We build finishing lines for firms that mould small plastic housings, and their hand spraying gives uneven coats and too much scrap. We need a dual-arm robotic spraying cell that carries the pieces, sprays them and flashes off the paint in warm air.

1. Volume is 40 cells a year. Aim for 60,000 US dollars each in materials and labour, without our separate control cabinet.
2. It handles two products side by side: an open case of 143 x 60 x 60 mm with 2 mm walls, and a domed shell of 170 x 90 x 50 mm with a pocket of 62 x 26 mm underneath. Each runs at 60 pieces an hour or more, and either may stand while the other runs.
3. All sides and the top are coated in one visit, with the gun 150 to 200 mm away. The gun returns to its taught path within 0.5 mm.
4. Each arm carries 3 kg on an ISO 9409-1-50-4-M6 flange.
5. Sprayed pieces spend at least 100 seconds in air at 60 °C. The paint is water-borne.
6. A standing operator loads by hand while the cell runs, away from the spray. The top of the work is no higher than 1.25 m. Openings near moving or hot parts follow ISO 13857, and a stop button is in reach.
7. The standing cell fits within 5.0 m long, 2.8 m wide and 2.4 m high, and weighs no more than 1,250 kg.
8. Supply is 400 V three-phase, 10 kW, and air at 5 bar.
9. The spraying end stands in a closed, extracted booth, whose ducts are 60 mm across. Everything there meets overspray and is washed.
10. A plant fitter can change any arm motor with hand tools and the arm in place.

---

**Two lanes, one warm tunnel**

Two products that start and stop separately need two conveyors. A single loop would tie them together. I use two endless chain loops side by side, each about 576 mm wide between runs, with upright spindles that carry the work. The inner runs lie only 434 mm apart, so one tunnel with a mouth of 840 mm covers both. Outer runs through the warm air would need a second tunnel.

Each chain has 364 links of 25.4 mm and a pin at every 28th, which gives 13 stations 711 mm apart. Eleven pins on the left and twelve on the right carry spindles. The 90 W gear motor turns a 24-tooth sprocket at 10 rpm, so the chain moves 6.1 m/min and a step takes 7 s. With a 40 s cycle at every pin, bare or not, 33 s remain for spraying, and the lanes give 90 x 11/13 = 76 and 90 x 12/13 = 83 pieces an hour.

The cycle also sets the tunnel's length. Three sections of 904 mm hold at least three full stops: 3 x 33 s plus 27 s of travel is 126 s. Two sections would hold only two stops on the right lane, or 84 s.

The chain slides in acetal rails. Chain, spindles and work weigh about 9 kg, so at a friction of 0.3 they ask 26 N, and the motor gives 20 N m / 0.097 m = 206 N. The rear sprockets ride on a plate that an M12 screw draws back by up to 70 mm, which takes up 140 mm of chain, or 1.5 %.

**Turning the work instead of circling it**

A gun that circles the work needs a long arm and room behind the lane. I spin the piece at the spraying place instead. A 130 mm rubber-tyred wheel drives the spindle's 24 mm foot at 37 x 130/24 = 200 rpm. A small ball bearing on a sprung lever backs the foot: 25 N at 24 mm gives 10 N at 60 mm.

**Arms from the roof**

Between the lanes' front ends there are 331 mm, so two 180 mm arm bases don't fit there abreast. Outside the lanes they would fit, but would stand in falling overspray. I hang both arms from a gantry that straddles the lanes, 1,070 mm apart. Upper arm and forearm are 385 and 325 mm long, which gives 712 mm to the wrist centre. To spray side and top the wrist goes less than 600 mm from the shoulder axis.

The gantry is welded from 70 x 70 x 3 tube. Posts held rigidly at both ends would give a side stiffness of about 960 N/mm. The roof beams bend too, so I count on two thirds of that, and 200 N from both arms moves it 0.3 mm.

**What each axis must hold**

Backlash settles the reducers. At 845 mm from shoulder to tool, 5 arcminutes in a planetary gearhead are 1.2 mm. I take strain wave units, each with its own crossed roller bearing, and servos with brakes and absolute encoders.

- J1 is upright and only accelerates. I estimate 6 kg m² stretched out, so its 137 N m peak gives 23 rad/s².
- J2 is the hard one. The payload, at worst 712 + 155 mm out, asks 3 x 9.81 x 0.867 = 25.5 N m, and about 19.6 kg of links at a mean 0.38 m add 73. That makes 99 N m. A 400 W servo through 120:1 gives 107 after losses. A flat size 25 reducer stops at 75, so I use the long-cup unit with a limit of 140.
- J3 needs about 29 N m and has 44.
- J4 and J5 need about 5.5 N m, with the load 155 mm from the wrist centre. They have 18 and 8.9.
- J6 needs 3 x 9.81 x 0.08 = 2.4 N m and has 5.5.

At J2's peak of 217 N m the upper arm's shank, about 99 x 92 mm at its slimmest with 5.5 mm walls, sees some 5 MPa, where sand-cast A356 bears some 50 in fatigue. Casting sets that wall, not strength.

**Eighty arms a year**

The links are sand cast in A356 and machined at their seats. Milled from solid, an upper arm would start as a 40 kg block, for a link that weighs 10.6 kg with its drives. Eighty a year don't pay for dies. The castings ask for draft from one parting plane, 2 mm of stock on machined faces, and openings for the core. The covers are printed in nylon for the same reason: no moulds.

The reducers' ring pulleys, trunnions and flanges are turned. Frames are sawn tube, and decks, guards and panels are laser-cut sheet. Decks, guards and troughs are stainless, because paint is washed off them. The conveyor's beams are 80 x 160 with a 2.5 mm wall, too thin to tap, so they take rivet nuts. A 6 mm wall would add about 240 kg and break the mass limit. The frame's holes for decks, guards and panels are drilled after welding, from templates.

**Cables inside, paint outside**

Motor leads hung outside would collect paint and snag. They run through the hollow J1, the left-hand trunnions of J2, J3 and J5, and the hollow J4, where the four leads for J5 and J6 pass a 15 mm tube. Clips or ties on both sides of each joint that they cross keep the pull off the plugs. Paint and air hoses stay outside on four clips, because they are changed more often.

**Fingers at the loading end**

The operator loads at the rear, over the sprockets. Sheet covers leave a slot of 8 mm round them, and the spindles run in it by a 6 mm neck. The chain lies 45 mm below, where ISO 13857 asks 20.

An arm can reach into the tunnel's mouth, so the liner guards fan and heater. Under each impeller its holes are 3.9 mm, with 3.5 mm behind them where 2 are asked. The nozzles' 9 mm holes lie over 50 mm from the heater, where 20 are asked.

Between motor and roof each fan's shaft would turn within reach, through the open ends of its stool. A 1.5 mm sheet closes each end with four screws, and comes off for the motor's nuts. An exhaust stub without its duct would let a hand through toward the impeller, so the roof under it has 19 holes of 9 mm instead of one of 56. The impeller lies over 100 mm behind them, where 20 are asked.

**Putting it together**

The frames are welded, drilled and coated. The conveyor is levelled and gets rails, sprockets, chains, decks and guards, then the tunnel. Each arm is built from its base outward, and the harness is threaded before the covers close. The gantry goes over the conveyor and is anchored, the arms are lifted to their plates, and guns, hoses and the front spindles come last.

For service, J1's motor comes up through a lid in the arm's plate. J2's leaves to the left through its trunnion, J3's to J5's lie under covers, and J6's comes out with the wrist nose.

**Against the brief**

1. Cost: not costed, so the 60,000 dollars aren't shown. Parts and hours must be priced before release. Sand castings, printed covers, laser-cut sheet and bought drives serve it.
2. Two products at 60 an hour: met, at 76 and 83. Whether 33 s coats a piece well is to be tested.
3. Reach: met, since the wrist works within 600 of its 712 mm. The coat on all sides, the hoses' clearance over the deck and the 0.5 mm path: to be tested.
4. ISO flange: met. 3 kg: not shown yet. J2 needs 99 of its 107 N m, and 8 % is too thin a margin on estimated masses, so the links are to be weighed. If they are too heavy, they must be lightened or J2 needs a stronger servo. The reducer's life is quoted at 87 N m, so long work at full stretch with 3 kg shortens it; the life on the taught paths is still to be worked out.
5. Time in the tunnel: met, 126 s at worst. 60 °C at the work: to be tested.
6. Loading height and stop button: met, with the work's top at 1,132 mm and the button at the rear. ISO 13857: met at the rear sprockets, fans and heaters, but missed along the chains' runs. The outer runs lie open along the sides, and the slot's wider lead-in lies partly open behind the tunnel and can be reached through its rear mouth, so hands near passing spindles are still to be assessed. The slotted covers must run on along all four runs into the booth, and slipping hubs must cap the chains' 206 N at what a hand bears, still to be worked out.
7. Size: met, at about 4,480 x 2,485 x 2,020 mm with work, pendant hooks and hoses, and the take-up fully drawn. Mass: about 1,050 kg by estimate, to be weighed.
8. Power: rated outputs add up to 6.0 + 2.5 + 0.55 = 9.05 kW. The input with losses is to be tested. With motors at about 75 % it is 6.0 + 3.05 / 0.75 = 10.1 kW at full load, so the controller caps both arms together at 1.5 kW of output, which makes it 6.0 + 2.05 / 0.75 = 8.7 kW, or 9.4 kW if the motors reach only 60 %. Raising the 23 kg of links and load on each arm at 1 m/s asks only 0.45 kW for the two. The guns atomise at 3 bar but are triggered at 5, with no reserve, so the air is to be tested too. If losses in valve and hose keep the needle shut, a gun that opens at less must be chosen.
9. Ducts: met, the tunnel's three exhaust stubs are 60 mm across. The holes under them leave about half of the bore open, so the draught is to be tested. Overspray: missed. The track is open at the front corners and the drip troughs lie behind the spraying place, so paint reaches the chain, which needs washing and oiling. Slotted covers must close those corners too, and a drip tray must lie under the spraying place. Neither is drawn yet, and release waits for both. Sealing of the wrist is to be tested.
10. Motors: met for J2, J3, J5 and J6, though a cable tie must be cut for three of them, and the links must hang or be propped, since each brake leaves with its motor. The covers over the motors of J2 to J5 must carry that warning, stencilled on after painting; the model doesn't have it yet. At J1 and J4 the belt and the motor's plate run round the harness, which may have to be drawn back, so these two are to be tested. If it must be, their plates need an open side to pass the leads.

**Still to be drawn**

The covers along the runs and the slipping hubs under 6, the corner covers and the drip tray under 9, and the warning under 10 aren't in the model that follows yet, and hold up its release.

design.py (build123d, millimetres) builds the pieces and their assembly, and ends with product, the parts list, where each made piece names the folder of its shop programs. Its other words: bodies: what moves as one, the first standing still; joins: how the copies of a body hold; joints: a tree, each at 0 in the pose drawn; stops: copies that meet at the end of a range; couples: gears, screws, belts and cables; springs: their two ends; cables: drawn only; order: each copy with the way it comes from, and how far; show: about six seconds of the product at work; stands: false if it is held, hung or bolted down; mounted: what a wall, door or bench holds; yearly: how many are made in a year; spec: the ratings, loads, sizes and flows of such a product; drives: what moves each axis; tools: tool points with their payload. Part 1 of 6:

FILE: design.py
"""Twin-arm spraying cell: a welded gantry with two hanging six-axis arms, over two spindle chains and a warm-air flash-off tunnel."""

import math
from bisect import bisect
from collections import defaultdict
from contextlib import contextmanager
from functools import cache
from itertools import accumulate
from typing import NamedTuple

from build123d import *


# ---------------------------------------------------------------- sizes: screws and fits
PITCH = {3: 0.5, 4: 0.7, 5: 0.8, 6: 1, 8: 1.25, 10: 1.5, 12: 1.75}
CLEAR = {3: 3.4, 4: 4.5, 5: 5.5, 6: 6.6, 8: 9, 10: 11, 12: 13.5}
LOOSE = {4: 5.3, 5: 6.6, 8: 11}  # holes of what is screwed to a welded frame; the frame's own are drilled after welding, from a template for each pattern
CORE = {3: 2.5, 4: 3.3, 5: 4.2, 6: 5, 8: 6.8, 10: 8.5, 12: 10.2}
THREAD = {3: 8, 4: 11, 5: 14, 6: 14}  # usual depth of tapping
HEAD = {3: 5.5, 4: 7, 5: 8.5, 6: 10, 8: 13, 10: 16, 12: 18}
BUTTON = {3: 5.7, 4: 7.6, 5: 9.5, 6: 10.5, 8: 14}
SOCKET = {3: 2.5, 4: 3, 5: 4, 6: 5, 8: 6, 10: 8, 12: 10}
LEAD = 0.5  # lead-in chamfer of bores and spigots
SLIP = 0.03  # play of a pilot, taken off the spigot
GRIP, END_FLOAT = 0.02, 0.5  # interference of a fork's bearing in its housing, and its room toward the trunnion's shoulder
TIGHT = 0.05  # interference of a cable tube's head
WASHERS = {4: (4.3, 9, 0.8), 5: (5.3, 10, 1), 6: (6.4, 12, 1.6), 8: (8.4, 16, 1.6)}  # ISO 7089: bore, outside, thickness
WIDE_WASHER, THICK_WASHER = (4.3, 12, 1.6), (8.4, 21, 4)  # DIN 7349
RIVET_NUTS = {4: (6, 10), 5: (7, 12)}  # hole and length of the flush rivet nuts in thin tube
STOCK = 2  # left on the castings for machining
DRAFT = 1.2
VENT = 4.5  # a hole in each tube that welding closes

# ---------------------------------------------------------------- sizes: gantry
GANTRY_W, GANTRY_D, GANTRY_H = 2200, 900, 1930
TUBE, TUBE_WALL, CAP_T = 70, 3, 3
FOOT, FOOT_T, ANCHOR_PITCH, ANCHOR_HOLE = 190, 10, 140, 18
POST_X, POST_YS = (GANTRY_W - TUBE) / 2, (TUBE / 2, GANTRY_D - TUBE / 2)
INNER_X = POST_X - TUBE / 2
TOP_Z, BOTTOM_Z, REAR_RAIL_Z = GANTRY_H - TUBE / 2, 122, 1540
SIDE_RAIL_ZS = (BOTTOM_Z, 438, 1512, TOP_Z)
BRACE, BRACE_RUN, MITRES = 60, 340, (-45, 45)
UPRIGHT_X, UPRIGHT_L, SLATS, SLAT_H, SLAT_T, SLAT_LEAN = -500, TOP_Z - REAR_RAIL_Z - TUBE, 5, 50, 3, 25
SHELF_W, SHELF_T, SHELF_ZS, GUSSET_H = 70, 5, (1872, 1486), 90
DUCT_D, DUCT_L, DUCT_Z = 40, 450, 1025
CONDUIT_D, CONDUIT = 7, ((0, -6, 40), (0, -8, -4), (-22, -16, -34), (-48, -10, -28), (-55, 12, -24), (-55, 40, -24))
TRUNK, TRUNK_WALL, TRUNK_LS = 40, 1.5, {"Post": 1060, "Upright": 280, "Floor": 220}
PENDANT, PENDANTS = (200, 220, 56), {"Left": (-1205, 1628), "Right": (925, 1518)}
HOOK_D, HOOK_OUT, HOOK_L, HOOK_R, HOOK_PLAY = 16, 60, 250, 32, 1
ROOF_SPAN, ROOF_BAR_W, ROOF_BAR_T = 450, 45, 10
ARM_X, ARM_Y, ARM_Z = 535, 420, GANTRY_H + ROOF_BAR_T
ARM_PLATE_L, ARM_PLATE_W, ARM_PLATE_T, ARM_PLATE_PITCH = 500, 260, 20, 200
VALVE_AT, VALVE, VALVE_PITCH = (-125, -40), (44, 110, 45), 96
HOSE_DS, SUPPLY_DS, HOSE_AT, HOSE_HOLE = (6, 8, 6), (6, 10), (-125, 65), 44  # to the gun: paint, atomising air, trigger air; to the valves: paint, air
LID_D, LID_T, LID_SCREWS = 180, 2, (166, 4, 4)  # over the motor and belt of J1
EARTH_AT = (POST_X + 42, GANTRY_D + 30)
SIDES = {"Left": -1, "Right": 1}

# ---------------------------------------------------------------- sizes: conveyor
RIM_Z, DECK_T = 960, 2
LOOP_X, FRONT_RUN_Y = 505, -63.5
CHAIN_P, ROLLER_D, CHAIN_W, CHAIN_H, CHAIN_GAP = 25.4, 7.95, 12, 16.5, 7.95  # double-pitch chain C2040 (ISO 1275, 208A)
TEETH, SPROCKET_T, LINKS_ACROSS, LINKS_ALONG, LINKS_A_STATION = 24, 7.2, 15, 155, 28
LINKS = 2 * (LINKS_ACROSS + LINKS_ALONG) + TEETH
CHAIN_R = CHAIN_P / 2 / math.sin(math.pi / TEETH)
CORNER_X, CORNER_Y = LINKS_ACROSS * CHAIN_P / 2, LINKS_ALONG * CHAIN_P / 2
RUN_X, RUN_Y = CORNER_X + CHAIN_R, CORNER_Y + CHAIN_R
LOOP_Y = FRONT_RUN_Y + RUN_Y
FIRST_PIN = {"Left": 1, "Right": 9}  # the link on the front run that carries a pin
TAKE_UP, TAIL = 70, 160  # the rear sprockets' travel, for 1.5 % of the chain's length, and how much longer the frame is for it
BEAM_W, BEAM_H, BEAM_WALL = 80, 160, 2.5
BEAM_Z = RIM_Z - DECK_T - TUBE  # top of the beams
SKIRT_HOLES, SKIRT_HOLE_Z = {"Left": (-212, -159), "Right": (105, 158)}, 765
RAIL_FLOOR = 10
CHAIN_Z = BEAM_Z + RAIL_FLOOR
GAP_X, GAP_Y = RUN_X - BEAM_W / 2, RUN_Y - BEAM_W / 2  # half the room between a loop's beams
RAIL_W, RAIL_PLAY, RAIL_SLOT, RAIL_GROOVE, RAIL_L, END_RAIL_L = 40, 1, 27, 14, 1256, 230
RAIL_GAP, RAIL_SCREWS, RAIL_SINK = 7, (-50, 50), 11.2  # each length is fixed near its middle, and grows 5.5 into its gaps with 40 K
LONG_RAIL_SCREWS = [TAIL / 2 + step for step in RAIL_SCREWS]
RAIL_STEP, END_RAIL_WALL = RAIL_FLOOR + CHAIN_H - 1, 12.5  # the groove's rim, and the wall that guides a spindle's foot to the spin wheel
FLARE_L, FLARE, RAMP = 40, 3, 1.5  # at each end of a rail the walls open and the floor falls, to lead chain and spindles in
RAIL_YS = [k * (RAIL_L + RAIL_GAP) for k in (-1, 0, 1)]
KERB_W, KERB_WALL = (BEAM_W - RAIL_W) / 2, 2
KERB_OFF = (RAIL_W + KERB_W) / 2  # from the chain to the middle of a kerb
PAD_W, PAD_H, PAD_T, PAD_PITCH, FOOT_PAD_T = 20, 50, 10, 28, 12
GUARD_T, GUARD_H, GUARD_LEG, HATCH_W = 1.5, 160, 268, 140
GUARD_OUT = BEAM_W / 2 + PAD_T + GUARD_T  # from the chain to a guard's outside
GUARD_PADS, HATCH_PADS, GUARD_PAD_Z = (100, 255), (-58, 58), 28  # from the corner, from the middle, and above the lower edge
KERB_L = 2 * math.floor(RUN_Y + GUARD_OUT - GUARD_LEG - 1)
PLATE_T, NOSE_PLATE_L, LEDGE_W, LEDGE_L, LEDGE_PITCH, LEDGE_Y, RUNNER_W = 12, 150, 40, 120, 70, 150, 10
TAKE_UP_L, TAKE_UP_OUT, JACK_LUG, JACK_L = 420, 45, 30, 180  # the plate's length, how far its edge and its lug lie outside the chain, and the screw that draws it
JACK_Z, JACK_BUSH = BEAM_Z - PLATE_T - 20, (20, 3)  # the screw bears on a bush through the beam: diameter and wall
TAIL_DECK_L, TAIL_POST_Y, TAIL_POST_PITCH, TAIL_POST_H = 355, 60, 180, 65  # it slides under the last deck
TAIL_RIM_L, RIM_POST_X, RIM_POST_OUT, RIM_POST_H = TAIL + 30, 160, 32, TUBE + DECK_T  # it slides over the guards
NIP_SLOT, NIP_MOUTH, NIP_L, NIP_LEAD = 8, 20, 300, 200  # round the rear sprockets the covers leave a slot that keeps fingers out (ISO 13857: 20 behind it)
NIP_LEG, NIP_NOTCH, NIP_SPACER = 50, 185, (12, RIM_POST_H - TAIL_POST_H - DECK_T)  # the inner cover reaches into the tunnel by a leg on each side of its foot
NECK_D, NECK_FROM, NECK_TO = 6, 41.5, 49  # a spindle's foot runs in that slot by a neck
PIN_D, PIN_L, PIN_POINT, SPINDLE_D, SPINDLE_FOOT_D, SPINDLE_FOOT, SPINDLE_L = 6, 32, 118, 9, 24, 52, 110
SPINDLE_Z, SPINDLE_BORE = CHAIN_Z + CHAIN_H + 1, PIN_D + 0.1
FORK_W, FORK_D, FORK_T, FORK_HS = 56, 20, 2, {"Tall": 104, "Low": 46}
CASE, CASE_WALL, SHELL = (143, 60, 60), 2, (170, 90, 50)  # the work
FORK_KNEE, FORK_PAD, FORK_LEAD, FORK_FREE = 50, (82, 93), 20, 2  # inside the case the tall fork's legs spread, and spring against its ends with 8 N
SPIN_WHEEL_D, SPIN_CORD, SPIN_Z, SPIN_PRESS, SPIN_SET = 130, 5, 36, 0.3, 1.3  # the tyre gives 0.3 under the roller's force; the motor shifts by the last, to bring it to the chain's line
SPIN_AT = (-CORNER_X + FIRST_PIN["Right"] * CHAIN_P, -RUN_Y + (SPINDLE_FOOT_D + SPIN_WHEEL_D) / 2 - SPIN_PRESS)
PINCH_ROLLER, PINCH_Z, PINCH_WINDOW = (5, 16, 5), 34, (32, 43)  # ball bearing 625, which presses the spindle's foot on the tyre; its window in the rail: diameter and height
LEVER_L, LEVER_TAIL, LEVER_W, LEVER_T, LEVER_CORNER, LEVER_NOSE, LEVER_GAP, LEVER_PIN = 60, 33, 16, 12, 3, 14, 1, 6  # the roller's lever swings outside the rail, whose face stops it both ways
LEVER_RELIEF = 2  # its tail falls back, to let the roller give
LEVER_OUT, LEVER_Z = RAIL_W / 2 + LEVER_GAP + LEVER_W / 2, PINCH_Z + PINCH_ROLLER[2] + WASHERS[5][2]
SPRING_WIRE, SPRING_D, SPRING_COILS, SPRING_FREE, SPRING_FITTED = 1, 8, 6, 20, 14  # 25 N, which is 10 N at the roller
SPRING_ARM, SPRING_POCKET, SPRING_IN_RAIL, SPRING_IN_LEVER = 24, 8.5, 3, 10
SENSOR_AT, SENSOR_PITCH, DECK_POST_X, DECK_POST_Y = (-CORNER_X + 98, -CORNER_Y), 1, 60, -CORNER_Y + 70
STATION_GAP, STATION_Z, SENSOR_ARM_X, SENSOR_ARM_Y, SENSOR_ARM_T = 2, 55, -50, 48, 3  # a second, flush sensor sees the spindle's foot at the spin wheel; no metal reaches past its face
HOOD_W, HOOD_OUT = 80, 6  # a tongue of the deck keeps the paint off the tyre
END_DECK_Y, END_DECK_SCREW_Y, TROUGH_L, TROUGH_DEPTH, TROUGH_T, TROUGH_PITCH, DRAIN_D, DRAIN_WALL, DRAIN_L = 230, 200, 826, 170, 1.5, 690, 42, 2, 100
TROUGH_Y = END_DECK_Y + 2 + TROUGH_L / 2
CENTRE_DECK_Y, CENTRE_DECK_L, CENTRE_DECK_SCREWS = 190, 1828, (-700, 0, 700)
CABINET_W, CABINET_Y, CABINET_Z, CABINET_BAY, SKELETON, SKELETON_WALL, PANEL_T = 1680, 360, 65, 1920, 40, 2, 1.5
CABINET_H = BEAM_Z - BEAM_H - CABINET_Z
LEG_X, INNER_FOOT_X, PANEL_SCREW_ZS, SIDE_SCREW_PITCH = CABINET_W / 2 - PANEL_T - SKELETON / 2, 210, (88, 560), 1680
STATION_YS = [CABINET_Y + PANEL_T + SKELETON / 2 + k * CABINET_BAY for k in range(3)]
SILL_Z, HEAD_RAIL_Z = CABINET_Z + PAD_T + SKELETON / 2, CABINET_Z + CABINET_H - SKELETON / 2
LEVELLER_D, LEVELLER_H, LEVELLER_L = 60, 25, 60
TIE_H, TIE_T, TIE_Z, TIE_PITCH, TAB_W = 70, 3, 768, 44, 50
TAB_X = LOOP_X - RUN_X - BEAM_W / 2 - TAB_W / 2
TERMINAL_BOX, TERMINAL_Y, TERMINAL_PITCH, GLAND_PITCH = (120, 300, 75), 990, 320, 26
STOP_BOX, STOP_HOLES, STOP_PLATE, STOP_Z = (68, 68, 53), (40, 54), (80, 225, 5), 913  # the emergency stop at the rear, where the work is loaded

# ---------------------------------------------------------------- sizes: tunnel
TUNNEL_Y, TUNNEL_W, TUNNEL_H, TUNNEL_BEVEL, TUNNEL_T = 1060, 1050, 425, 140, 1.5
MOUTH_W, MOUTH_H, SECTION_L, SECTIONS, TUNNEL_FOOT = 840, 235, 904, 3, 30
SECTION_YS = [TUNNEL_Y + TUNNEL_T + (k + 0.5) * SECTION_L for k in range(SECTIONS)]
TUNNEL_SCREWS, DECK_SCREW_PITCH = (TUNNEL_W + TUNNEL_FOOT + 4, 600), 640
FAN_FLANGE, FAN_BOLTS, FAN_PILOT, FAN_SHAFT, FAN_REACH = 140, (115, 4, 8), 95, 14, 180  # IEC 63 B5
STOOL, STOOL_H, STOOL_T, IMPELLER_D, IMPELLER_H, FAN_INLET = 170, 60, 4, 200, 77, 150
RIB_W, RIB_T, RIB_PITCH = 40, 3, 160  # two ribs carry each fan
GRILLE_HOLE, GRILLE_PITCH = 3.9, 5.4  # the liner's holes under each fan keep fingertips from the impeller (ISO 13857: 2 behind round holes of up to 4)
NOZZLE_D, NOZZLE_X, NOZZLES = 65, LOOP_X - RUN_X, 5  # a row of perforated nozzles over each of the two runs of work
NOZZLE_HOLE, NOZZLE_HOLE_PITCH = 9, 12  # they keep hands from the heater (ISO 13857: 20 behind round holes of up to 10)
HEATER_BOX, HEATER_EARS, HEATER_FLANGE_T, HEATER_STEM = (100, 48, 60), 124, 6, (6, 90)  # on the roof before each fan; the stem holds thermostat and cut-out
HEATER_RING, HEATER_TUBE, HEATER_TURNS, HEATER_LEG, HEATER_PITCH = 250, 8.5, (126.5, 146.5, 166.5), 10, 70  # three turns round the impeller, so far under the roof: all the air passes them
HEATER_AT = -math.sqrt(HEATER_RING ** 2 - HEATER_PITCH ** 2) / 2
EXHAUST_D, EXHAUST_WALL, EXHAUST_L, EXHAUST_AT = 60, 2, 60, 250  # damp air leaves here for the booth's extraction, and fresh air comes in by the mouths
EXHAUST_HOLE, EXHAUST_HOLE_PITCH = 9, 11.5  # under each stub the roof is a grille, which keeps hands from the impeller (ISO 13857: 20 behind round holes of up to 10)
LAMP_Y, LAMP_D, LAMP_POLE, LAMP_TIER = 3700, 44, 330, 58

# ---------------------------------------------------------------- sizes: arm
# Each link is drawn hanging, with the upper arm plumb and the forearm level toward -y; the parting of every casting is x = 0.
J2_DROP, UPPER_ARM, ELBOW_OFFSET, FOREARM, FLANGE_OUT = 405, 385, 35, 325, 105
POSES = {"Left": (1.5, 4.5, -38, 0, 63, 0), "Right": (0, 4.5, -57, 0, 98, 0)}
RANGES = ((-170, 170), (-95, 130), (-60, 195), (-200, 200), (-135, 135), (-360, 360))


class Reducer(NamedTuple):
    """A strain wave unit with its own crossed roller bearing and seals. z = 0 is the back of its flange; the output looks up."""
    size: int
    ratio: int
    torque: float  # N m: the limit for its average load
    peak: float
    od: float
    flange: float
    bolts: tuple  # circle, number, thread
    body: float
    depth: float  # of the body, behind the flange
    out_z: float
    out_d: float
    out_bolts: tuple
    bore: float
    stub: float  # of the input, behind the body
    grams: int
    dowel: int  # in the output's bolt circle, on x
    drag: float  # N m at the input, with no load
    build: str  # a flat one is about half as long as a long cup, and bears 0.7 of its torque


class Servo(NamedTuple):
    """An AC servo with brake and absolute encoder. z = 0 is its flange; the shaft points up."""
    watts: int
    side: float
    length: float
    flange: float
    pilot: float
    bolts: tuple
    shaft: float
    reach: float
    key: float
    grams: int


class Stage(NamedTuple):
    """A toothed belt stage of two equal HTD 3M pulleys."""
    teeth: int
    width: float
    plate: float  # thickness of the motor's plate
    plane: float  # from the motor's flange to the middle of the belt
    pilot: float  # the reducer's input end
    bolts: tuple
    bore: float


class GearMotor(NamedTuple):
    """An induction motor with a square gearhead. z = 0 is the gearhead's face; the shaft points up."""
    side: float
    gear: float
    motor: float
    pitch: float
    thread: int
    shaft: float
    reach: float
    key: float  # 0: the shaft has a flat


class Trunnion(NamedTuple):
    """The hollow pivot of a fork's left cheek. z = 0 is its seat; the journal points up."""
    flange_d: float
    flange: float
    bolts: tuple
    spigot: float
    cheek: float
    shoulder: float
    bearing: tuple  # bore, outside, width
    bore: float


# Reducers, servos, belts and bearings
R1 = Reducer(25, 80, 87, 137, 115, 9, (102, 8, 5), 90, 28, 21, 76, (57, 8, 6), 29, 2.5, 2000, 5, 0.5, "hollow shaft")
R2 = Reducer(25, 120, 140, 217, 107, 10, (96, 8, 5), 76, 22, 24, 62, (42, 8, 6), 0, 6, 1500, 5, 0.1, "long cup")  # high-torque series; its life is quoted at 87 N m and 2000 rpm
R3 = Reducer(25, 100, 75, 110, 110, 8, (100, 8, 4), 88, 6, 21, 62, (44, 6, 5), 0, 3.5, 1250, 5, 0.1, "flat")
R4 = Reducer(17, 80, 27, 43, 84, 7, (74, 6, 4), 64, 28, 22, 54, (40, 6, 4), 19, 4, 1000, 4, 0.25, "hollow shaft")
R5 = Reducer(17, 80, 19, 29, 80, 4, (72, 6, 3), 58, 1, 20, 46, (28, 6, 3), 0, 2.5, 480, 3, 0.04, "flat")
R6 = Reducer(14, 50, 6.9, 18, 62, 5, (54, 6, 3), 46, 18, 16, 38, (22, 6, 3), 0, 7, 420, 3, 0.04, "long cup")
OUTPUT_PROUD = 4  # the output stands this far out of its housing
DOWEL_LS = {3: 8, 4: 10, 5: 12}  # half in the output, half in the link
MARK_D, MARK_DEPTH = 2.5, 1  # a dot on each side of a joint; the two stand in line at its zero
S400 = Servo(400, 60, 119, 6, 50, (70, 4, 5), 14, 30, 5, 1500)
S200 = Servo(200, 60, 100, 6, 50, (70, 4, 5), 14, 30, 5, 1150)
S150 = Servo(150, 40, 118, 5, 30, (46, 2, 4), 8, 22, 3, 800)
S50 = Servo(50, 40, 82, 5, 30, (46, 2, 4), 8, 22, 3, 480)
LARGE, SMALL = Stage(48, 9, 6, 23, 42, (35.5, 4, 3), 29), Stage(36, 6, 5, 17, 32, (25.5, 3, 3), 19)
BELT_P, BELT_LAND, BELT_BACK, GROOVE_W, GROOVE_DEPTH, TIP_R = 3, 0.38, 0.8, 1.85, 1.22, 0.3  # the groove of HTD 3M (ISO 13050): a round root, which runs out into rounded tips
J1_BELT, J3_BELT, J4_BELT, J5_BELT = 66, 141, 40.5, 127.5  # between the shafts
J1_POSTS, J4_POSTS = (36, 15, 5, 25), (25, 10, 4, 20)  # across, along, thread and height of the motor plate's standoffs
J3_EARS, J5_EARS = (39, 12, 4), (27, 8, 4)  # across, along and thread of the motor plate's screws
CHAIN_MOTOR, SPIN_MOTOR = GearMotor(90, 65, 120, 74, 6, 15, 50, 5), GearMotor(60, 35, 85, 49, 4, 10, 45, 0)
T2 = Trunnion(116, 6, (105, 6, 4), 96, 12, 94, (90, 115, 13), 82)
T3 = Trunnion(88, 5, (78, 4, 4), 68, 8, 55, (50, 65, 7), 42)
T5 = Trunnion(60, 4, (53, 4, 3), 45, 6, 33.5, (30, 42, 7), 24)
FORK_GAP, PILOT_DEPTH, WALL = 2, 3, 5.5

BASE_D, BASE_H, BASE_WAIST, BASE_RIBS = 175, 235, 170, (-82, -97, -112)
BASE_FLANGE, BASE_FLANGE_T, BASE_BOLTS, BASE_DOWELS, BASE_MOUTH = 180, 18, 150, ((-55, -78), (55, -78)), 150
BASE_BOX = ((30, -202, -8, 60), (90, -202, -8, 60), (140, -198, -24, 60), (189, -188, -46, 60))  # y, bottom, top, half width
BOX_END, BOX_Z, BOX_WINDOW, BOX_SCREWS = 185, -117, (90, 110), (104, 92)
J1_SEAT = -217
CONNECTOR_PLATE, GASKET_T = (116, 126, 2), 1
CONNECTORS = {"Power": (20, 27, 40, 46, 72), "Signal": (-28, 27, 25, 30, 52)}  # place, thread, the nut's flats and the plug's length: neither plug fits the other socket
BOARD, BOARD_CORNER, BOARD_AT, BOARD_HOLES, BOARD_POST, BOARD_POST_D = (72, 50, 1.6), 2, -27, (64, 42), 18, 4.2
BOARD_PLUGS = {"supply": (5, -20.5), "outputs": (-12, -20.5), "back-up": (-32, 11), **{f"brake {n + 1}": (9 * (n - 2.5), 19.5) for n in range(6)}}
BUTTONS, BUTTON_D, BUTTON_PITCH, BUTTON_PINS, BUTTON_PIN = [(x, y) for x in (-24, 0, 24) for y in (9, -13)], 12, 0.75, 5, 1  # on the board: one to free each brake
CELL_PEGS, CELL_PEG_D = ((-23.25, 4), (23.25, -8)), 2.6  # of the back-up cell's holder

COLUMN_TOP, COLUMN_FLOOR = J2_DROP - BASE_H - 1, 155
HEAD_ROWS = ((0, 125, 93, 14, 77), (27, 122, 91.5, 15, 76.3), (54, 114, 88.5, 20, 75.6), (80, 100, 83, 37, 74.9), (106, 79, 75.5, 68, 74.2))  # x, top, half depth, corner, barrel
SHOULDER_X, SHOULDER_SLOT, SHOULDER_FLOOR, SHOULDER_MOUTH, SHOULDER_COVER_H = 104, 50, 62, 120, 19
SHOULDER_SCREWS = (133, 6, 4)
SHOULDER_COVER_EDGE, MOTOR_COVER = 26, (25, 50)  # height and rounding of the left cover, whose crown stands 6 higher for the motor of J2
ROOF_HATCH_D, ROOF_HATCH_Z, COLLAR_BORE = 72, 112, 82  # the way to the screws of J1, closed by a plug
BADGE, BADGE_Y, BADGE_Z, BADGE_PITCH, PLUG_Z, LUG_Z = (124, 24, 1.5), -91, 80, 112, 138, 99
CLIP_D, CLIP_W, CLIP_T, CLIP_OUT, CLIP_SCREW = 16, 12, 1.4, 16, 5  # the hoses' P-clips
COVER_LUG, INSERT = (14, 10), (7, 9.5)  # the lugs that carry them on the covers, and the brass insert in each: diameter and height
CHEEK_LUGS, WRIST_LUG = ((-12, -235, 10), (-42, -385, 15)), (20, 0, 135)  # y, z, and the hoses' lean from plumb
LOOP_CLIP, LOOP_CLIP_R, LOOP_CLIP_ANGLE = (12, 10, 12, 4), 45, 30  # bundle, width, offset and screw of the harness's clips, and the place of the two on the trunnion of J2
CHEEK_CLIP_AT = (4, -298)  # the third, on the upper arm's left cheek
LEAD_DS, TIE_BAND = {1: 5.5, 2: 5.5, 3: 5.5, 4: 4, 5: 4, 6: 4, "encoder": 3.5}, 1.2
BASE_TIE_Z, TIE_X, WRIST_TIES = -82, -85, (30, -14, 6.5)  # ties hold the harness to the motors of J1, of J2, and of J4 to J6, at these places along them
HARNESS_TIE, WRIST_TIE = (7.6, 37), (3.6, 24)  # a tie's width, and that of the row of leads under it
HUB_D, HUB_T, HUB_BOLTS, HUB_SPIGOT, HUB_WEB = 104, 10, (90, 6, 6), 76, 10

BARREL_R, BARREL_X = 72, SHOULDER_SLOT - FORK_GAP
J2_SEAT, J2_WEB, ADAPTER_T, ADAPTER_D, ADAPTER_L = 21, 12, 4, 84, R2.depth + 5
ARM_ROWS = ((-20, -56, 56, -45, 45), (-90, -49, 50, -46, 46), (-150, -46, 52, -49, 52.5), (-200, -47, 64, -60, 70), (-250, -50, 71, -68, 80), (-325, -60, 72, -68, 80))  # z, y from, to, x from, to
ELBOW_R, ELBOW_SLOT, CROTCH, J3_LEAN, CHEEK_TOP_R = 86, 52, 92, 3, 56
RELIEF_YS, RELIEF_ZS = (-45, -50), (137, 170, 200)  # the slot runs out in a shallow flat, which the folded forearm's covers pass as J4 turns
RIGHT_CHEEK, LEFT_CHEEK, CHEEK_FLOOR, CHEEK_POCKET = 84, -72, 60, (64, 49.5)
J3_MOTOR = (J3_BELT * math.sin(math.radians(J3_LEAN)), J3_BELT * math.cos(math.radians(J3_LEAN)) - UPPER_ARM)
CHEEK_SCREWS, CAP_SCREWS = ((-15, J3_BELT + 45), (15, J3_BELT + 45), (-61, 66), (61, 66)), (148, 3, 4)  # across and along the belt
RIGHT_COVER_ROWS = ((84, 84, 54, J3_BELT), (91, 84, 52.5, J3_BELT), (98, 83.5, 45, 132), (104, 82.5, 47, 70), (108, 81, 62, 28))  # x, elbow radius, upper radius, and its place
LEFT_COVER_H, CAP_R, CAP_H = 13, 80, 13

ELBOW_X = ELBOW_SLOT - FORK_GAP
ELBOW_FRONT, ELBOW_REAR, J4_SEAT, ELBOW_WEB = -117, 48, -98, 38
ELBOW_ROWS = ((-121, -85, 15), (-98, -86, 19), (-72, -86, 47), (-45, -86, 73), (-20, -86, 84), (0, -86, 86), (25, -82, 82), (52, -68.5, 68.5))  # y, bottom, top
ELBOW_COVER_ROWS = ((48, 71, 48.5), (62, 59.5, 47.5), (74, 44, 45), (82, 26, 41), (85, 12, 36))  # y, half height, half width
ELBOW_SCREWS = (74, 88)
TAG, TAG_Y, TAG_Z, TAG_PITCH = (44, 20, 1.5), -14, -85, 34  # the small plate under the elbow
DATUM_D = 10  # a hole on the axis of J3 and of J5, from which the far seat is bored

WRIST_R, WRIST_SLOT, WRIST_FLOOR, WRIST_X, WRIST_COVER_H = 50, 40, 46, 54, 14
WRIST_POCKET = ((0, 0, R5.od / 2 + 1), (J5_BELT, 0, 37))
WRIST_REAR = FOREARM + ELBOW_FRONT - 1
WRIST_OUTLINE, WRIST_SCREWS = ((0, 0, WRIST_R), (132, 0, 52)), ((-45, 0), (50, -45), (50, 45), (174, 0))
NECK_ROWS = ((125, 54, 50), (155, 53.5, 50), (185, 51, 49), (211, 50, 48.5))  # y, half height, half width
WRIST_WEB, SLOT_END, HATCH_D, PORT_Y, PORT_Z, PORT_D, PORT_PITCH, PORT_HOLE = 195, 90, 50, 138, -53, 44, 34, 9

TILT_X = WRIST_SLOT - FORK_GAP
TILT_FRONT, TILT_REAR, TILT_WEB, TILT_SCREWS, TILT_CAP_SCREWS = -58, 34, 24, 59, (54, 56)
TILT_ROWS = ((-62, 39, 37, 8), (-30, 41, 37, 7), (0, 42, 37, 6), (38, 38, 36, 6))  # y, half height, half width, fullness
TILT_CAP_ROWS = ((34, 38.3, 36), (52, 35, 34.5), (68, 30, 32), (77, 23, 27), (81, 12, 18))
NOSE_D, NOSE_L, NOSE_SQUARE, NOSE_PLATE, NOSE_SPIGOT, NOSE_SEAT = 70, 38, 72, 7, 60, 20
NOSE_BOSS, NOSE_BACK = 54, -9  # it carries the motor of J6, inside the tilt body
FLANGE_D, FLANGE_BOLTS, FLANGE_RECESS, FLANGE_WEB, DOWEL = 63, (50, 4, 6), 31.5, 5, 6  # ISO 9409-1-50-4-M6
FLANGE_T = FLANGE_OUT + TILT_FRONT - NOSE_SEAT - R6.out_z
STUB_DISC, STUB_T, STUB_D, STUB_L, ROD_Z, ROD_D, ROD_L = 62, 6, 20, 42, 28, 10, 110
GUN_X, GUN_RISE, GUN_TIP, NEEDLE_LIFT = -80, 15, 42, 3
SLEEVES = {1: (R1.bore - 2, 1.5, 100), 4: (R4.bore - 2, 1, 90)}  # diameter, wall and length of the cable tubes
SLEEVE_HEAD, SLEEVE_RIM, SLEEVE_RIM_T = 1, 5, 2  # how much wider head and rim are; the reducer's output shuts the rim in
SEAL_CORD, SEAL_GAP, SEAL_STEP = 2, 0.2, 1.4  # the O-rings behind the reducers of J2 and J6

UP, DOWN, LEFT, RIGHT, FRONT, BACK = (0, 0, 1), (0, 0, -1), (-1, 0, 0), (1, 0, 0), (0, -1, 0), (0, 1, 0)
STAND, HANG = (Align.CENTER, Align.CENTER, Align.MIN), (Align.CENTER, Align.CENTER, Align.MAX)


# ---------------------------------------------------------------- places
def at(origin, z=UP, x=None):
    """A place whose z looks along z."""
    return Plane(origin, x or (BACK if abs(z[0]) > 0.9 else RIGHT), z).location


def on_circle(bolts, start=0.5):
    """The points of a bolt circle, turned by half a step unless told otherwise."""
    d, n = bolts[:2]
    return [(d / 2 * math.cos(math.tau * (k + start) / n), d / 2 * math.sin(math.tau * (k + start) / n)) for k in range(n)]


def corners(w, h):
    return [(i * w / 2, j * h / 2) for i in (-1, 1) for j in (-1, 1)]


def spots(place, points, z=0):
    return [place * Pos(u, v, z) for u, v in points]


def motor_holes(s):
    return on_circle(s.bolts, s.bolts[1] / 8)


FLIP = Rot(180, 0, 0)


# ---------------------------------------------------------------- features
def broken(profile):
    """A lathe profile of (diameter, z) corners; a third number puts a chamfer on that corner."""
    points = []
    for before, corner, after in zip(profile[-1:] + profile, profile, profile[1:] + profile[:1]):
        here = Vector(corner[0] / 2, corner[1])
        if len(corner) > 2:
            points += [here + (Vector(p[0] / 2, p[1]) - here).normalized() * corner[2] for p in (before, after)]
        else:
            points.append(here)
    return [(p.X, p.Y) for p in points]


def turned(profile):
    with BuildPart() as part:
        with BuildSketch(Plane.XZ):
            Polygon(*broken(profile), align=None)
        revolve(axis=Axis.Z)
    return part.part


def seat(d, depth, lead=LEAD):
    """A bore with a lead-in, sunk from the present places."""
    add(turned([(0, 0.5), (d + 2 * lead, 0.5), (d + 2 * lead, 0), (d, -lead), (d, -depth), (0, -depth)]), mode=Mode.SUBTRACT)


def bearing_seat(t):
    return t.bearing[1] - GRIP, t.bearing[2]


def skim(d, height=STOCK + 3):
    """Takes the stock off a cast face, down to the present places."""
    Cylinder(d / 2, height, align=STAND, mode=Mode.SUBTRACT)


def spot_d(m):
    return HEAD[m] + 1.5


def spot_face(m):
    skim(spot_d(m))


def drill_depth(m, depth):
    return depth + 2 * PITCH[m]


def tapped(m, depth=None):
    """A tapped hole, with the rest of its drilled hole."""
    depth = depth or THREAD[m]
    add(turned([(0, 0.2), (m, 0.2), (m, -depth), (CORE[m], -depth), (CORE[m], -drill_depth(m, depth)), (0, -drill_depth(m, depth))]), mode=Mode.SUBTRACT)


def drilled(d, depth):
    Cylinder(d / 2, depth, align=HANG, mode=Mode.SUBTRACT)


def dowel_at(r):
    return r.out_bolts[0] / 2, 0


def dowel_depth(r):
    return DOWEL_LS[r.dowel] / 2 + 0.5


def dowel_hole(r):
    """The present places lie on the face that meets a reducer's output."""
    with Locations(dowel_at(r)):
        drilled(r.dowel, dowel_depth(r))


def sleeve_seat(axis):
    """A stepped bore, for a cable tube's rim and head."""
    seat(SLEEVES[axis][0] + SLEEVE_RIM + 1, SLEEVE_RIM_T)
    with Locations((0, 0, -SLEEVE_RIM_T)):
        seat(SLEEVES[axis][0] + SLEEVE_HEAD, 14)


def on_skin(skin, *rays):
    """The places where rays (start, way) leave a solid."""
    return [at(max((p for p, _ in skin.find_intersection_points(Axis(start, way))), key=Vector(way).dot), way) for start, way in rays]


def zero_marks(places):
    with Locations(*[place * Pos(0, 0, 0.5) for place in places]):
        drilled(MARK_D, MARK_DEPTH + 0.5)


def outline(circles):
    """The wire that runs anticlockwise round circles (u, v, radius)."""
    pairs = list(zip(circles, [*circles[1:], circles[0]]))
    ways = [math.atan2(b[1] - a[1], b[0] - a[0]) - math.acos((a[2] - b[2]) / math.dist(a[:2], b[:2])) for a, b in pairs]
    edges = []
    for k, (a, b) in enumerate(pairs):
        rim = lambda c, way: (c[0] + c[2] * math.cos(way), c[1] + c[2] * math.sin(way))
        half = (ways[k] - ways[k - 1]) % math.tau / 2
        edges += [Edge.make_three_point_arc(rim(a, ways[k - 1]), rim(a, ways[k] - half), rim(a, ways[k])), Edge.make_line(rim(a, ways[k]), rim(b, ways[k]))]
    return Wire(edges)


def shrunk(circles, by):
    return [(u, v, r - by) for u, v, r in circles]


def layers(rows):
    """A smooth solid along x through outlines: rows of (x, circles in y and z)."""
    return Solid.make_loft([Plane.YZ.offset(x) * outline(circles) for x, circles in rows])


def dome(circles, x, height, edge, wall=0):
    """A cushion on the plane at x (toward -x if height is negative), or with wall the room in it."""
    way = math.copysign(1, height)
    turns = [math.radians(a) for a in (0, 18, 36, 54, 70, 82)]
    rise = [(abs(height) - wall + bool(wall)) * math.sin(t) / math.sin(turns[-1]) - bool(wall) for t in turns]
    return layers([(x + way * h, shrunk(circles, 1.4 * wall + edge * (1 - math.cos(t)))) for h, t in zip(rise, turns)])


def slab(face, x0, x1):
    """An outline in y and z, drawn from the parting to x0 and x1 with draft."""
    with BuildPart() as part:
        for x in (x0, x1):
            extrude(Plane.YZ * face, abs(x), dir=(math.copysign(1, x), 0, 0), taper=DRAFT)
    return part.part


def gable(width, height):
    """On z = 0, with a roof that falls from the parting by the draft."""
    eaves = height - width / 2 * math.tan(math.radians(DRAFT))
    with BuildPart() as part:
        with BuildSketch(Plane.XZ):
            Polygon((-width / 2, 0), (width / 2, 0), (width / 2, eaves), (0, height), (-width / 2, eaves), align=None)
        extrude(amount=width, both=True)
    return part.part


def section(v0, v1, x0, x1, n):
    """A full oval in the plane of x and v: n is 2 for an ellipse and 8 for nearly a rectangle. Both halves lean in from the parting."""
    v, half, edges = (v0 + v1) / 2, (v1 - v0) / 2, []
    for wide in (x1, x0):
        lean, turns = 0.03 * abs(wide), [k * math.pi / 400 for k in range(401)]
        rise = [math.sin(t) ** (2 / n) if 0 < k < 400 else 0 for k, t in enumerate(turns)]
        fine = [Vector(wide * r, v + (half - lean * r) * math.copysign(abs(math.cos(t)) ** (2 / n), math.cos(t))) for t, r in zip(turns, rise)]
        run = [0, *accumulate((b - a).length for a, b in zip(fine, fine[1:]))]
        steps = [(bisect(run, s := run[-1] * k / 14) - 1, s) for k in range(1, 14)]
        points = [fine[0], *(fine[i] + (fine[i + 1] - fine[i]) * ((s - run[i]) / (run[i + 1] - run[i])) for i, s in steps), fine[-1]]
        ways = [Vector(way * wide, -lean).normalized() * (run[-1] / 14) for way in (1, -1)]
        edges.append(Edge.make_spline(points, ways, parameters=list(range(15)), scale=False))
    return Wire(edges)


def limb(rows, axis):
    """A smooth solid along y or z through rows (place, v from, v to, x from, x to, fullness); v is the other one of y and z."""
    plane = {"y": lambda s: Plane.XZ.offset(-s), "z": Plane.XY.offset}[axis]
    return Solid.make_loft([plane(row[0]) * section(*row[1:]) for row in rows])


def inside(rows, wall):
    """The rows of the room in a limb."""
    slope = lambda k, i: (rows[min(k + 1, len(rows) - 1)][i] - rows[max(k - 1, 0)][i]) / (rows[min(k + 1, len(rows) - 1)][0] - rows[max(k - 1, 0)][0])
    return [(r[0], *(r[i] + wall * math.hypot(1, slope(k, i)) * (1 if i % 2 else -1) for i in range(1, 5)), r[5]) for k, r in enumerate(rows)]


def block(x0, x1, y0, y1, z0, z1, mode=Mode.ADD):
    with Locations(((x0 + x1) / 2, (y0 + y1) / 2, (z0 + z1) / 2)):
        Box(abs(x1 - x0), abs(y1 - y0), abs(z1 - z0), mode=mode)


def box_tube(w, h, wall, length, holes=(), mitres=(0, 0)):
    """Hollow section along z from 0, w along x, with holes (side, along, across, diameter). A mitre moves its cut along z by tan(angle) times x."""
    with BuildPart() as tube:
        with BuildSketch(Plane.XY.offset(-w * any(mitres))):
            RectangleRounded(w, h, 2 * wall)
            RectangleRounded(w - 2 * wall, h - 2 * wall, wall, mode=Mode.SUBTRACT)
        extrude(amount=length + 2 * w * any(mitres))
        if any(mitres):
            for z, angle, keep in zip((0, length), mitres, (Keep.TOP, Keep.BOTTOM)):
                split(bisect_by=Plane((0, 0, z), z_dir=(-math.tan(math.radians(angle)), 0, 1)), keep=keep)
        for side, along, across, d in holes:
            with Locations(at((side[0] * w / 2, side[1] * h / 2, along), side) * Pos(across, 0)):
                drilled(d, wall + 1)
    return tube.part


def bar(w, h, length, holes=()):
    """Flat bar along z about the origin, w along x, with holes (along, diameter) through its thickness h."""
    with BuildPart() as part:
        Box(w, h, length)
        for along, d in holes:
            with Locations(at((0, h / 2, along), BACK)):
                drilled(d, h)
    return part.part


def pipe(d, wall, length):
    with BuildPart() as part:
        with BuildSketch():
            Circle(d / 2)
            Circle(d / 2 - wall, mode=Mode.SUBTRACT)
        extrude(amount=length)
    return part.part


def folded(path, t, length, holes=()):
    """Sheet whose middle follows a path in x and y, along z about the origin, bent at an inner radius of one thickness. Holes: (middle, axis, diameter)."""
    with BuildPart() as sheet:
        with BuildSketch():
            with BuildLine():
                FilletPolyline(*path, radius=1.5 * t)
            trace(line_width=t)
        extrude(amount=length / 2, dir=UP, both=True)
        for middle, axis, d in holes:
            with Locations(at(middle, axis)):
                Cylinder(d / 2, 3 * t, mode=Mode.SUBTRACT)
    return sheet.part


def mirrored(half):
    """A path from its right half."""
    return [(-x, y) for x, y in half] + half[::-1]


def pierce(holes):
    """Takes holes (x, y, diameter) out of the present sketch; a fourth number makes a slot that much longer along y."""
    for x, y, d, *longer in holes:
        with Locations((x, y)):
            SlotCenterToCenter(*longer, d, rotation=90, mode=Mode.SUBTRACT) if longer else Circle(d / 2, mode=Mode.SUBTRACT)


def plate(w, h, t, holes=(), radius=2):
    """A flat plate about the origin, on z = 0."""
    with BuildPart() as part:
        with BuildSketch():
            RectangleRounded(w, h, radius)
            pierce(holes)
        extrude(amount=t)
    return part.part


def sized(points, *size, about=(0, 0)):
    return [(about[0] + u, about[1] + v, *size) for u, v in points]


def holed(shape, *patterns):
    """A shape with patterns of holes along z: (points, diameter, from z, to z)."""
    with BuildPart() as part:
        add(shape)
        for points, d, z0, z1 in patterns:
            with Locations(*[(u, v, (z0 + z1) / 2) for u, v in points]):
                Cylinder(d / 2, abs(z1 - z0), mode=Mode.SUBTRACT)
    return part.part


def cover(skin, room, screws, m, grip):
    """A printed shell with a boss and a sunk seat for each screw; screws are places on its rim that look outward."""
    with BuildPart() as hollow:
        add(room)
        with Locations(*[place * Pos(0, 0, -2) for place in screws]):
            Cylinder(HEAD[m] / 2 + 2.8, 60, align=STAND, mode=Mode.SUBTRACT)
    with BuildPart() as shell:
        add(skin)
        add(hollow.part, mode=Mode.SUBTRACT)
        with Locations(*screws):
            add(turned([(0, -1), (CLEAR[m], -1), (CLEAR[m], grip), (HEAD[m] + 1.2, grip), (HEAD[m] + 1.2, 60), (0, 60)]), mode=Mode.SUBTRACT)
    return shell.part


# ---------------------------------------------------------------- the arm's castings: A356, each a skin less its core, then machined
J1_UNIT = at((0, 0, J1_SEAT), DOWN, BACK)
BOX_FACE = at((0, BOX_END, BOX_Z), BACK, LEFT)


def box_rows():
    return [(y, z0, z1, -x, x, 7) for y, z0, z1, x in BASE_BOX]


@cache
def base_skin():
    with BuildPart() as skin:
        with BuildSketch(Plane.XY.offset(2 * STOCK)):  # the flange, with draft toward its left and right
            Polygon(*[(i * BASE_FLANGE / 2, j * (BASE_FLANGE / 2 + 2 * (not i))) for i, j in ((-1, -1), (0, -1), (1, -1), (1, 1), (0, 1), (-1, 1))], align=None)
            fillet([v for v in vertices() if abs(v.X) > 1], 14)
        extrude(amount=40, dir=DOWN)
        with Locations(at((0, 0, 2 * STOCK), DOWN)):
            add(gable(BASE_FLANGE + 2, BASE_FLANGE_T + 3.5 * STOCK), mode=Mode.INTERSECT)
        with BuildSketch(Plane.XZ):
            with BuildLine():
                waist = ThreePointArc((BASE_D / 2, -10), (BASE_WAIST / 2, -BASE_H / 2), (BASE_D / 2, -BASE_H - 2 * STOCK))
                Polyline(waist @ 1, (0, -BASE_H - 2 * STOCK), (0, -10), waist @ 0)
            make_face()
        revolve(axis=Axis.Z)
        add(limb(box_rows(), "y"))
        for z in BASE_RIBS:  # cooling ribs on both flanks
            with Locations((-12, 0, z), (12, 0, z)):
                add(turned([(0, -5), (142, -5), (152, -1.5), (152, 1.5), (142, 5), (0, 5)]))
    return skin.part


@cache
def base_core():
    bore, floor = BASE_WAIST - 2 * WALL, J1_SEAT + 15
    with BuildPart() as core:
        add(turned([(0, 6), (BASE_MOUTH, 6), (BASE_MOUTH, -14), (bore, -24), (bore, floor, 6), (R1.body - 2 * STOCK, floor), (R1.body - 2 * STOCK, J1_SEAT - STOCK),
                    (bore, J1_SEAT - STOCK, 4), (bore, -BASE_H + 6), (bore - 14, -BASE_H + 4), (bore - 14, -BASE_H - 6), (0, -BASE_H - 6)]))
        rows = inside(box_rows(), WALL)
        add(limb([(45, *rows[0][1:]), *rows[1:3], (BOX_END - 10, rows[3][1] - 4, rows[3][2] + 8, *rows[3][3:])], "y"))
        with BuildSketch(Plane(BOX_FACE).offset(6)):
            RectangleRounded(*BOX_WINDOW, 6)
        extrude(amount=-20)
    return core.part


def base_marks():
    return on_skin(base_skin(), ((0, 0, 5 - BASE_H), FRONT))


def make_base():
    with BuildPart() as base:
        add(base_skin())
        add(base_core(), mode=Mode.SUBTRACT)
        with Locations(at((0, 0, 0)), at((0, 0, -BASE_H), DOWN), BOX_FACE):
            skim(270, 8)
        with Locations(*spots(at((0, 0, -BASE_FLANGE_T), DOWN), corners(BASE_BOLTS, BASE_BOLTS))):
            spot_face(10)
            drilled(CLEAR[10], BASE_FLANGE_T)
        with Locations(*BASE_DOWELS):
            drilled(DOWEL, 10)
        with Locations(J1_UNIT):
            skim(R1.od + 3)
            seat(R1.body, 18)
        with Locations(*spots(J1_UNIT, on_circle(R1.bolts))):
            tapped(R1.bolts[2], 17)
        with Locations(*spots(BOX_FACE, corners(*BOX_SCREWS))):
            tapped(4)
        zero_marks(base_marks())
    return base.part


J1_OUTPUT = J2_DROP + J1_SEAT - R1.out_z  # in the shoulder
BADGE_FACE = at((0, BADGE_Y, BADGE_Z), FRONT)
PLUG_FACE = at((BASE_D / 2 + 1, 0, PLUG_Z), RIGHT)


def head_circles(top, half, corner, barrel):
    return [(0, 0, barrel), (half - corner, top - corner, corner), (corner - half, top - corner, corner)]


def head(wall=0, end=1):
    with BuildPart() as both:
        add(layers([(x * end, shrunk(head_circles(*sizes), wall)) for x, *sizes in HEAD_ROWS]))
        mirror(about=Plane.YZ)
    return both.part


def shoulder_gap(grow=0):
    """The side view of the slot in which the upper arm swings."""
    with BuildSketch() as gap:
        Circle(BARREL_R + 5 + grow)
        Polygon((-115, 63 + grow), (-115, -95), (115, -95), (115, 170 + 1.3 * grow), (-12 - grow / 3, 63 + grow), align=None)
    return gap.sketch.face()


@cache
def shoulder_slot():
    rim = shoulder_gap().outer_wire()
    return Solid.make_loft([Plane.YZ.offset(x) * scale(rim, 0.98 if x else 1, about=(0, 0, 0), mode=Mode.PRIVATE).wire() for x in (-SHOULDER_SLOT, 0, SHOULDER_SLOT)], ruled=True)


@cache
def shoulder_skin():
    with BuildPart() as skin:
        add(head())
        with Locations((0, 0, 86)):
            Cylinder(BASE_D / 2, COLUMN_TOP + 2 * STOCK - 86, align=STAND)
        with BuildSketch(mode=Mode.PRIVATE) as pad:  # under the name plate
            with Locations((BADGE_Y + 7, BADGE_Z)):
                RectangleRounded(19, BADGE[1] + 4, 3)
        add(slab(pad.sketch.face(), -BADGE[0] / 2 - 2, BADGE[0] / 2 + 2))
        with Locations(at((0, -BASE_D / 2 + 1, 132))):  # the zero mark of J1
            Cone(6, 1.5, 22, align=STAND)
        with Locations(PLUG_FACE * Pos(0, 0, -5)):
            Cone(10, 8, 5 + STOCK, align=STAND)
        with Locations(*[at((way[0] * 70, 0, LUG_Z), way) for way in (LEFT, RIGHT)]):  # lugs for the hoses' clip, on either hand
            Cone(11, 6.5, SHOULDER_X + STOCK - 70, align=STAND)
    return skin.part


@cache
def shoulder_core():
    with BuildPart() as core:
        add(head(WALL, 0.9))
        add(turned([(0, 80), (BASE_D - 2 * WALL - 2, 80), (BASE_D - 2 * WALL - 2, COLUMN_TOP - 6, 6), (90, COLUMN_TOP - 6), (78, COLUMN_FLOOR - STOCK), (0, COLUMN_FLOOR - STOCK)]))
        extrude(Plane.YZ * shoulder_gap(WALL), SHOULDER_SLOT + WALL + 1, both=True, mode=Mode.SUBTRACT)
        with Locations(at((0, 0, 0), RIGHT)):
            Cylinder(SHOULDER_MOUTH / 2 + 1, 2 * (SHOULDER_FLOOR + STOCK), mode=Mode.SUBTRACT)  # the seats of hub and trunnion
        for way, bore in ((RIGHT, HUB_SPIGOT), (LEFT, T2.spigot)):
            with Locations(at((0, 0, 0), way)):
                add(turned([(0, 0), (bore - 2 * STOCK, 0), (bore - 2 * STOCK, 80), (SHOULDER_MOUTH, 80), (SHOULDER_MOUTH, SHOULDER_X + 5), (0, SHOULDER_X + 5)]))
        with Locations((0, 0, 40)):  # a collar rises from the slot's roof, to a level seat for the plug
            Cylinder(COLLAR_BORE / 2 + WALL, ROOF_HATCH_Z + WALL - 40, align=STAND, mode=Mode.SUBTRACT)
            Cylinder(COLLAR_BORE / 2, ROOF_HATCH_Z - 40, align=STAND)
            Cylinder(ROOF_HATCH_D / 2, ROOF_HATCH_Z - 30, align=STAND)
        add(shoulder_slot())
    return core.part


J2_MARK = (0, math.cos(math.radians(20)), -math.sin(math.radians(20)))

def shoulder_marks():
    return on_skin(shoulder_skin(), ((SHOULDER_SLOT + 4, 0, 0), J2_MARK))


def make_shoulder():
    with BuildPart() as shoulder:
        add(shoulder_skin())
        add(shoulder_core(), mode=Mode.SUBTRACT)
        with Locations(at((0, 0, COLUMN_TOP)), at((SHOULDER_X, 0, 0), RIGHT), at((-SHOULDER_X, 0, 0), LEFT)):
            skim(230, 8)
        with Locations((0, 0, COLUMN_TOP)):
            seat(R1.out_d, COLUMN_TOP - J1_OUTPUT)
        with Locations(*spots(at((0, 0, COLUMN_FLOOR), DOWN), on_circle(R1.out_bolts))):
            spot_face(R1.out_bolts[2])
        with Locations((0, 0, J1_OUTPUT)):
            sleeve_seat(1)
            with Locations(*on_circle(R1.out_bolts)):
                drilled(CLEAR[6], 15)
        with Locations(at((0, 0, J1_OUTPUT), UP, BACK)):
            dowel_hole(R1)
        for way, bore, bolts in ((RIGHT, HUB_SPIGOT, HUB_BOLTS), (LEFT, T2.spigot, T2.bolts)):
            side = at((0, 0, 0), way)
            with Locations(side * Pos(0, 0, SHOULDER_FLOOR)):
                skim(SHOULDER_MOUTH - 2)
                seat(bore, T2.cheek + 1)
                with Locations(*on_circle(bolts)):
                    tapped(bolts[2], 14)
            with Locations(*spots(side, on_circle(SHOULDER_SCREWS), SHOULDER_X)):
                tapped(4)
            with Locations(at((way[0] * SHOULDER_X, 0, LUG_Z), way)):
                tapped(CLIP_SCREW, 11)
        with Locations(BADGE_FACE):
            Box(BADGE[0] + 60, BADGE[1] + 6, 8, align=STAND, mode=Mode.SUBTRACT)
            with Locations((-BADGE_PITCH / 2, 0), (BADGE_PITCH / 2, 0)):
                tapped(3)
        with Locations(PLUG_FACE):
            skim(20)
            tapped(6)
        zero_marks(shoulder_marks())
    return shoulder.part


def cheek_face(x, way=RIGHT):
    """On the elbow's axis, with x toward the motor of J3."""
    return at((x, 0, -UPPER_ARM), way, (0, J3_MOTOR[0], J3_MOTOR[1] + UPPER_ARM))


def cheek_circles(elbow, top, along=J3_BELT):
    return [(0, -UPPER_ARM, elbow), (J3_MOTOR[0] * along / J3_BELT, (J3_MOTOR[1] + UPPER_ARM) * along / J3_BELT - UPPER_ARM, top)]


def cheek_screws(x, way):
    """Four screws of the cover, then three that the right cover shares with the cap."""
    return spots(cheek_face(x, way), [(along, across) for across, along in CHEEK_SCREWS] + on_circle(CAP_SCREWS))


def ears(sizes, along):
    return [(along + u, v) for u, v in corners(2 * sizes[1], 2 * sizes[0])]


def lugs(servo, fixings, m, middle=0):
    """The circles round which a motor's plate runs: its own screws, and the motor's that lie outside them."""
    d = servo.bolts[0] / 2 ** 0.5
    circles = sized(fixings, HEAD[m] / 2 + 2.5) + sized([p for p in corners(d, d) if p[0] > 0 or not middle], servo.bolts[2] + 2)
    return sorted(circles, key=lambda c: math.atan2(c[1], c[0] - middle))


def plate_seat():
    return shrunk(lugs(S200, ears(J3_EARS, 0), J3_EARS[2]), -1.5)


def elbow_gap(grow=0):
    """The side view of the fork's slot: the forearm folds up into its front."""
    (floor, rim), (start, end, top) = RELIEF_YS, RELIEF_ZS
    with BuildSketch() as gap:
        with Locations((0, -UPPER_ARM)):
            Polygon((-16 + 0.45 * grow, CROTCH + 1.2 * grow), (floor + grow, start + 0.3 * grow), (floor + grow, end), (rim + grow, top), (-110, top),
                    (-110, -105), (110, -105), (110, 121 + grow), align=None)
    return gap.sketch.face()


@cache
def upper_arm_slot():
    return slab(elbow_gap(), -ELBOW_SLOT, ELBOW_SLOT)


def arm_rows():
    return [(*row, 4.5) for row in ARM_ROWS]


@cache
def upper_arm_skin():
    end = BARREL_X + STOCK
    with BuildPart() as skin:
        with Locations(at((0, 0, 0), RIGHT)):
            add(turned([(0, -end), (2 * BARREL_R - 2.4, -end), (2 * BARREL_R, 0), (2 * BARREL_R - 2.4, end), (0, end)]))
        add(limb(arm_rows(), "z"))
        add(slab(Face(outline(cheek_circles(ELBOW_R, CHEEK_TOP_R))), LEFT_CHEEK - STOCK, RIGHT_CHEEK + STOCK))
    return skin.part
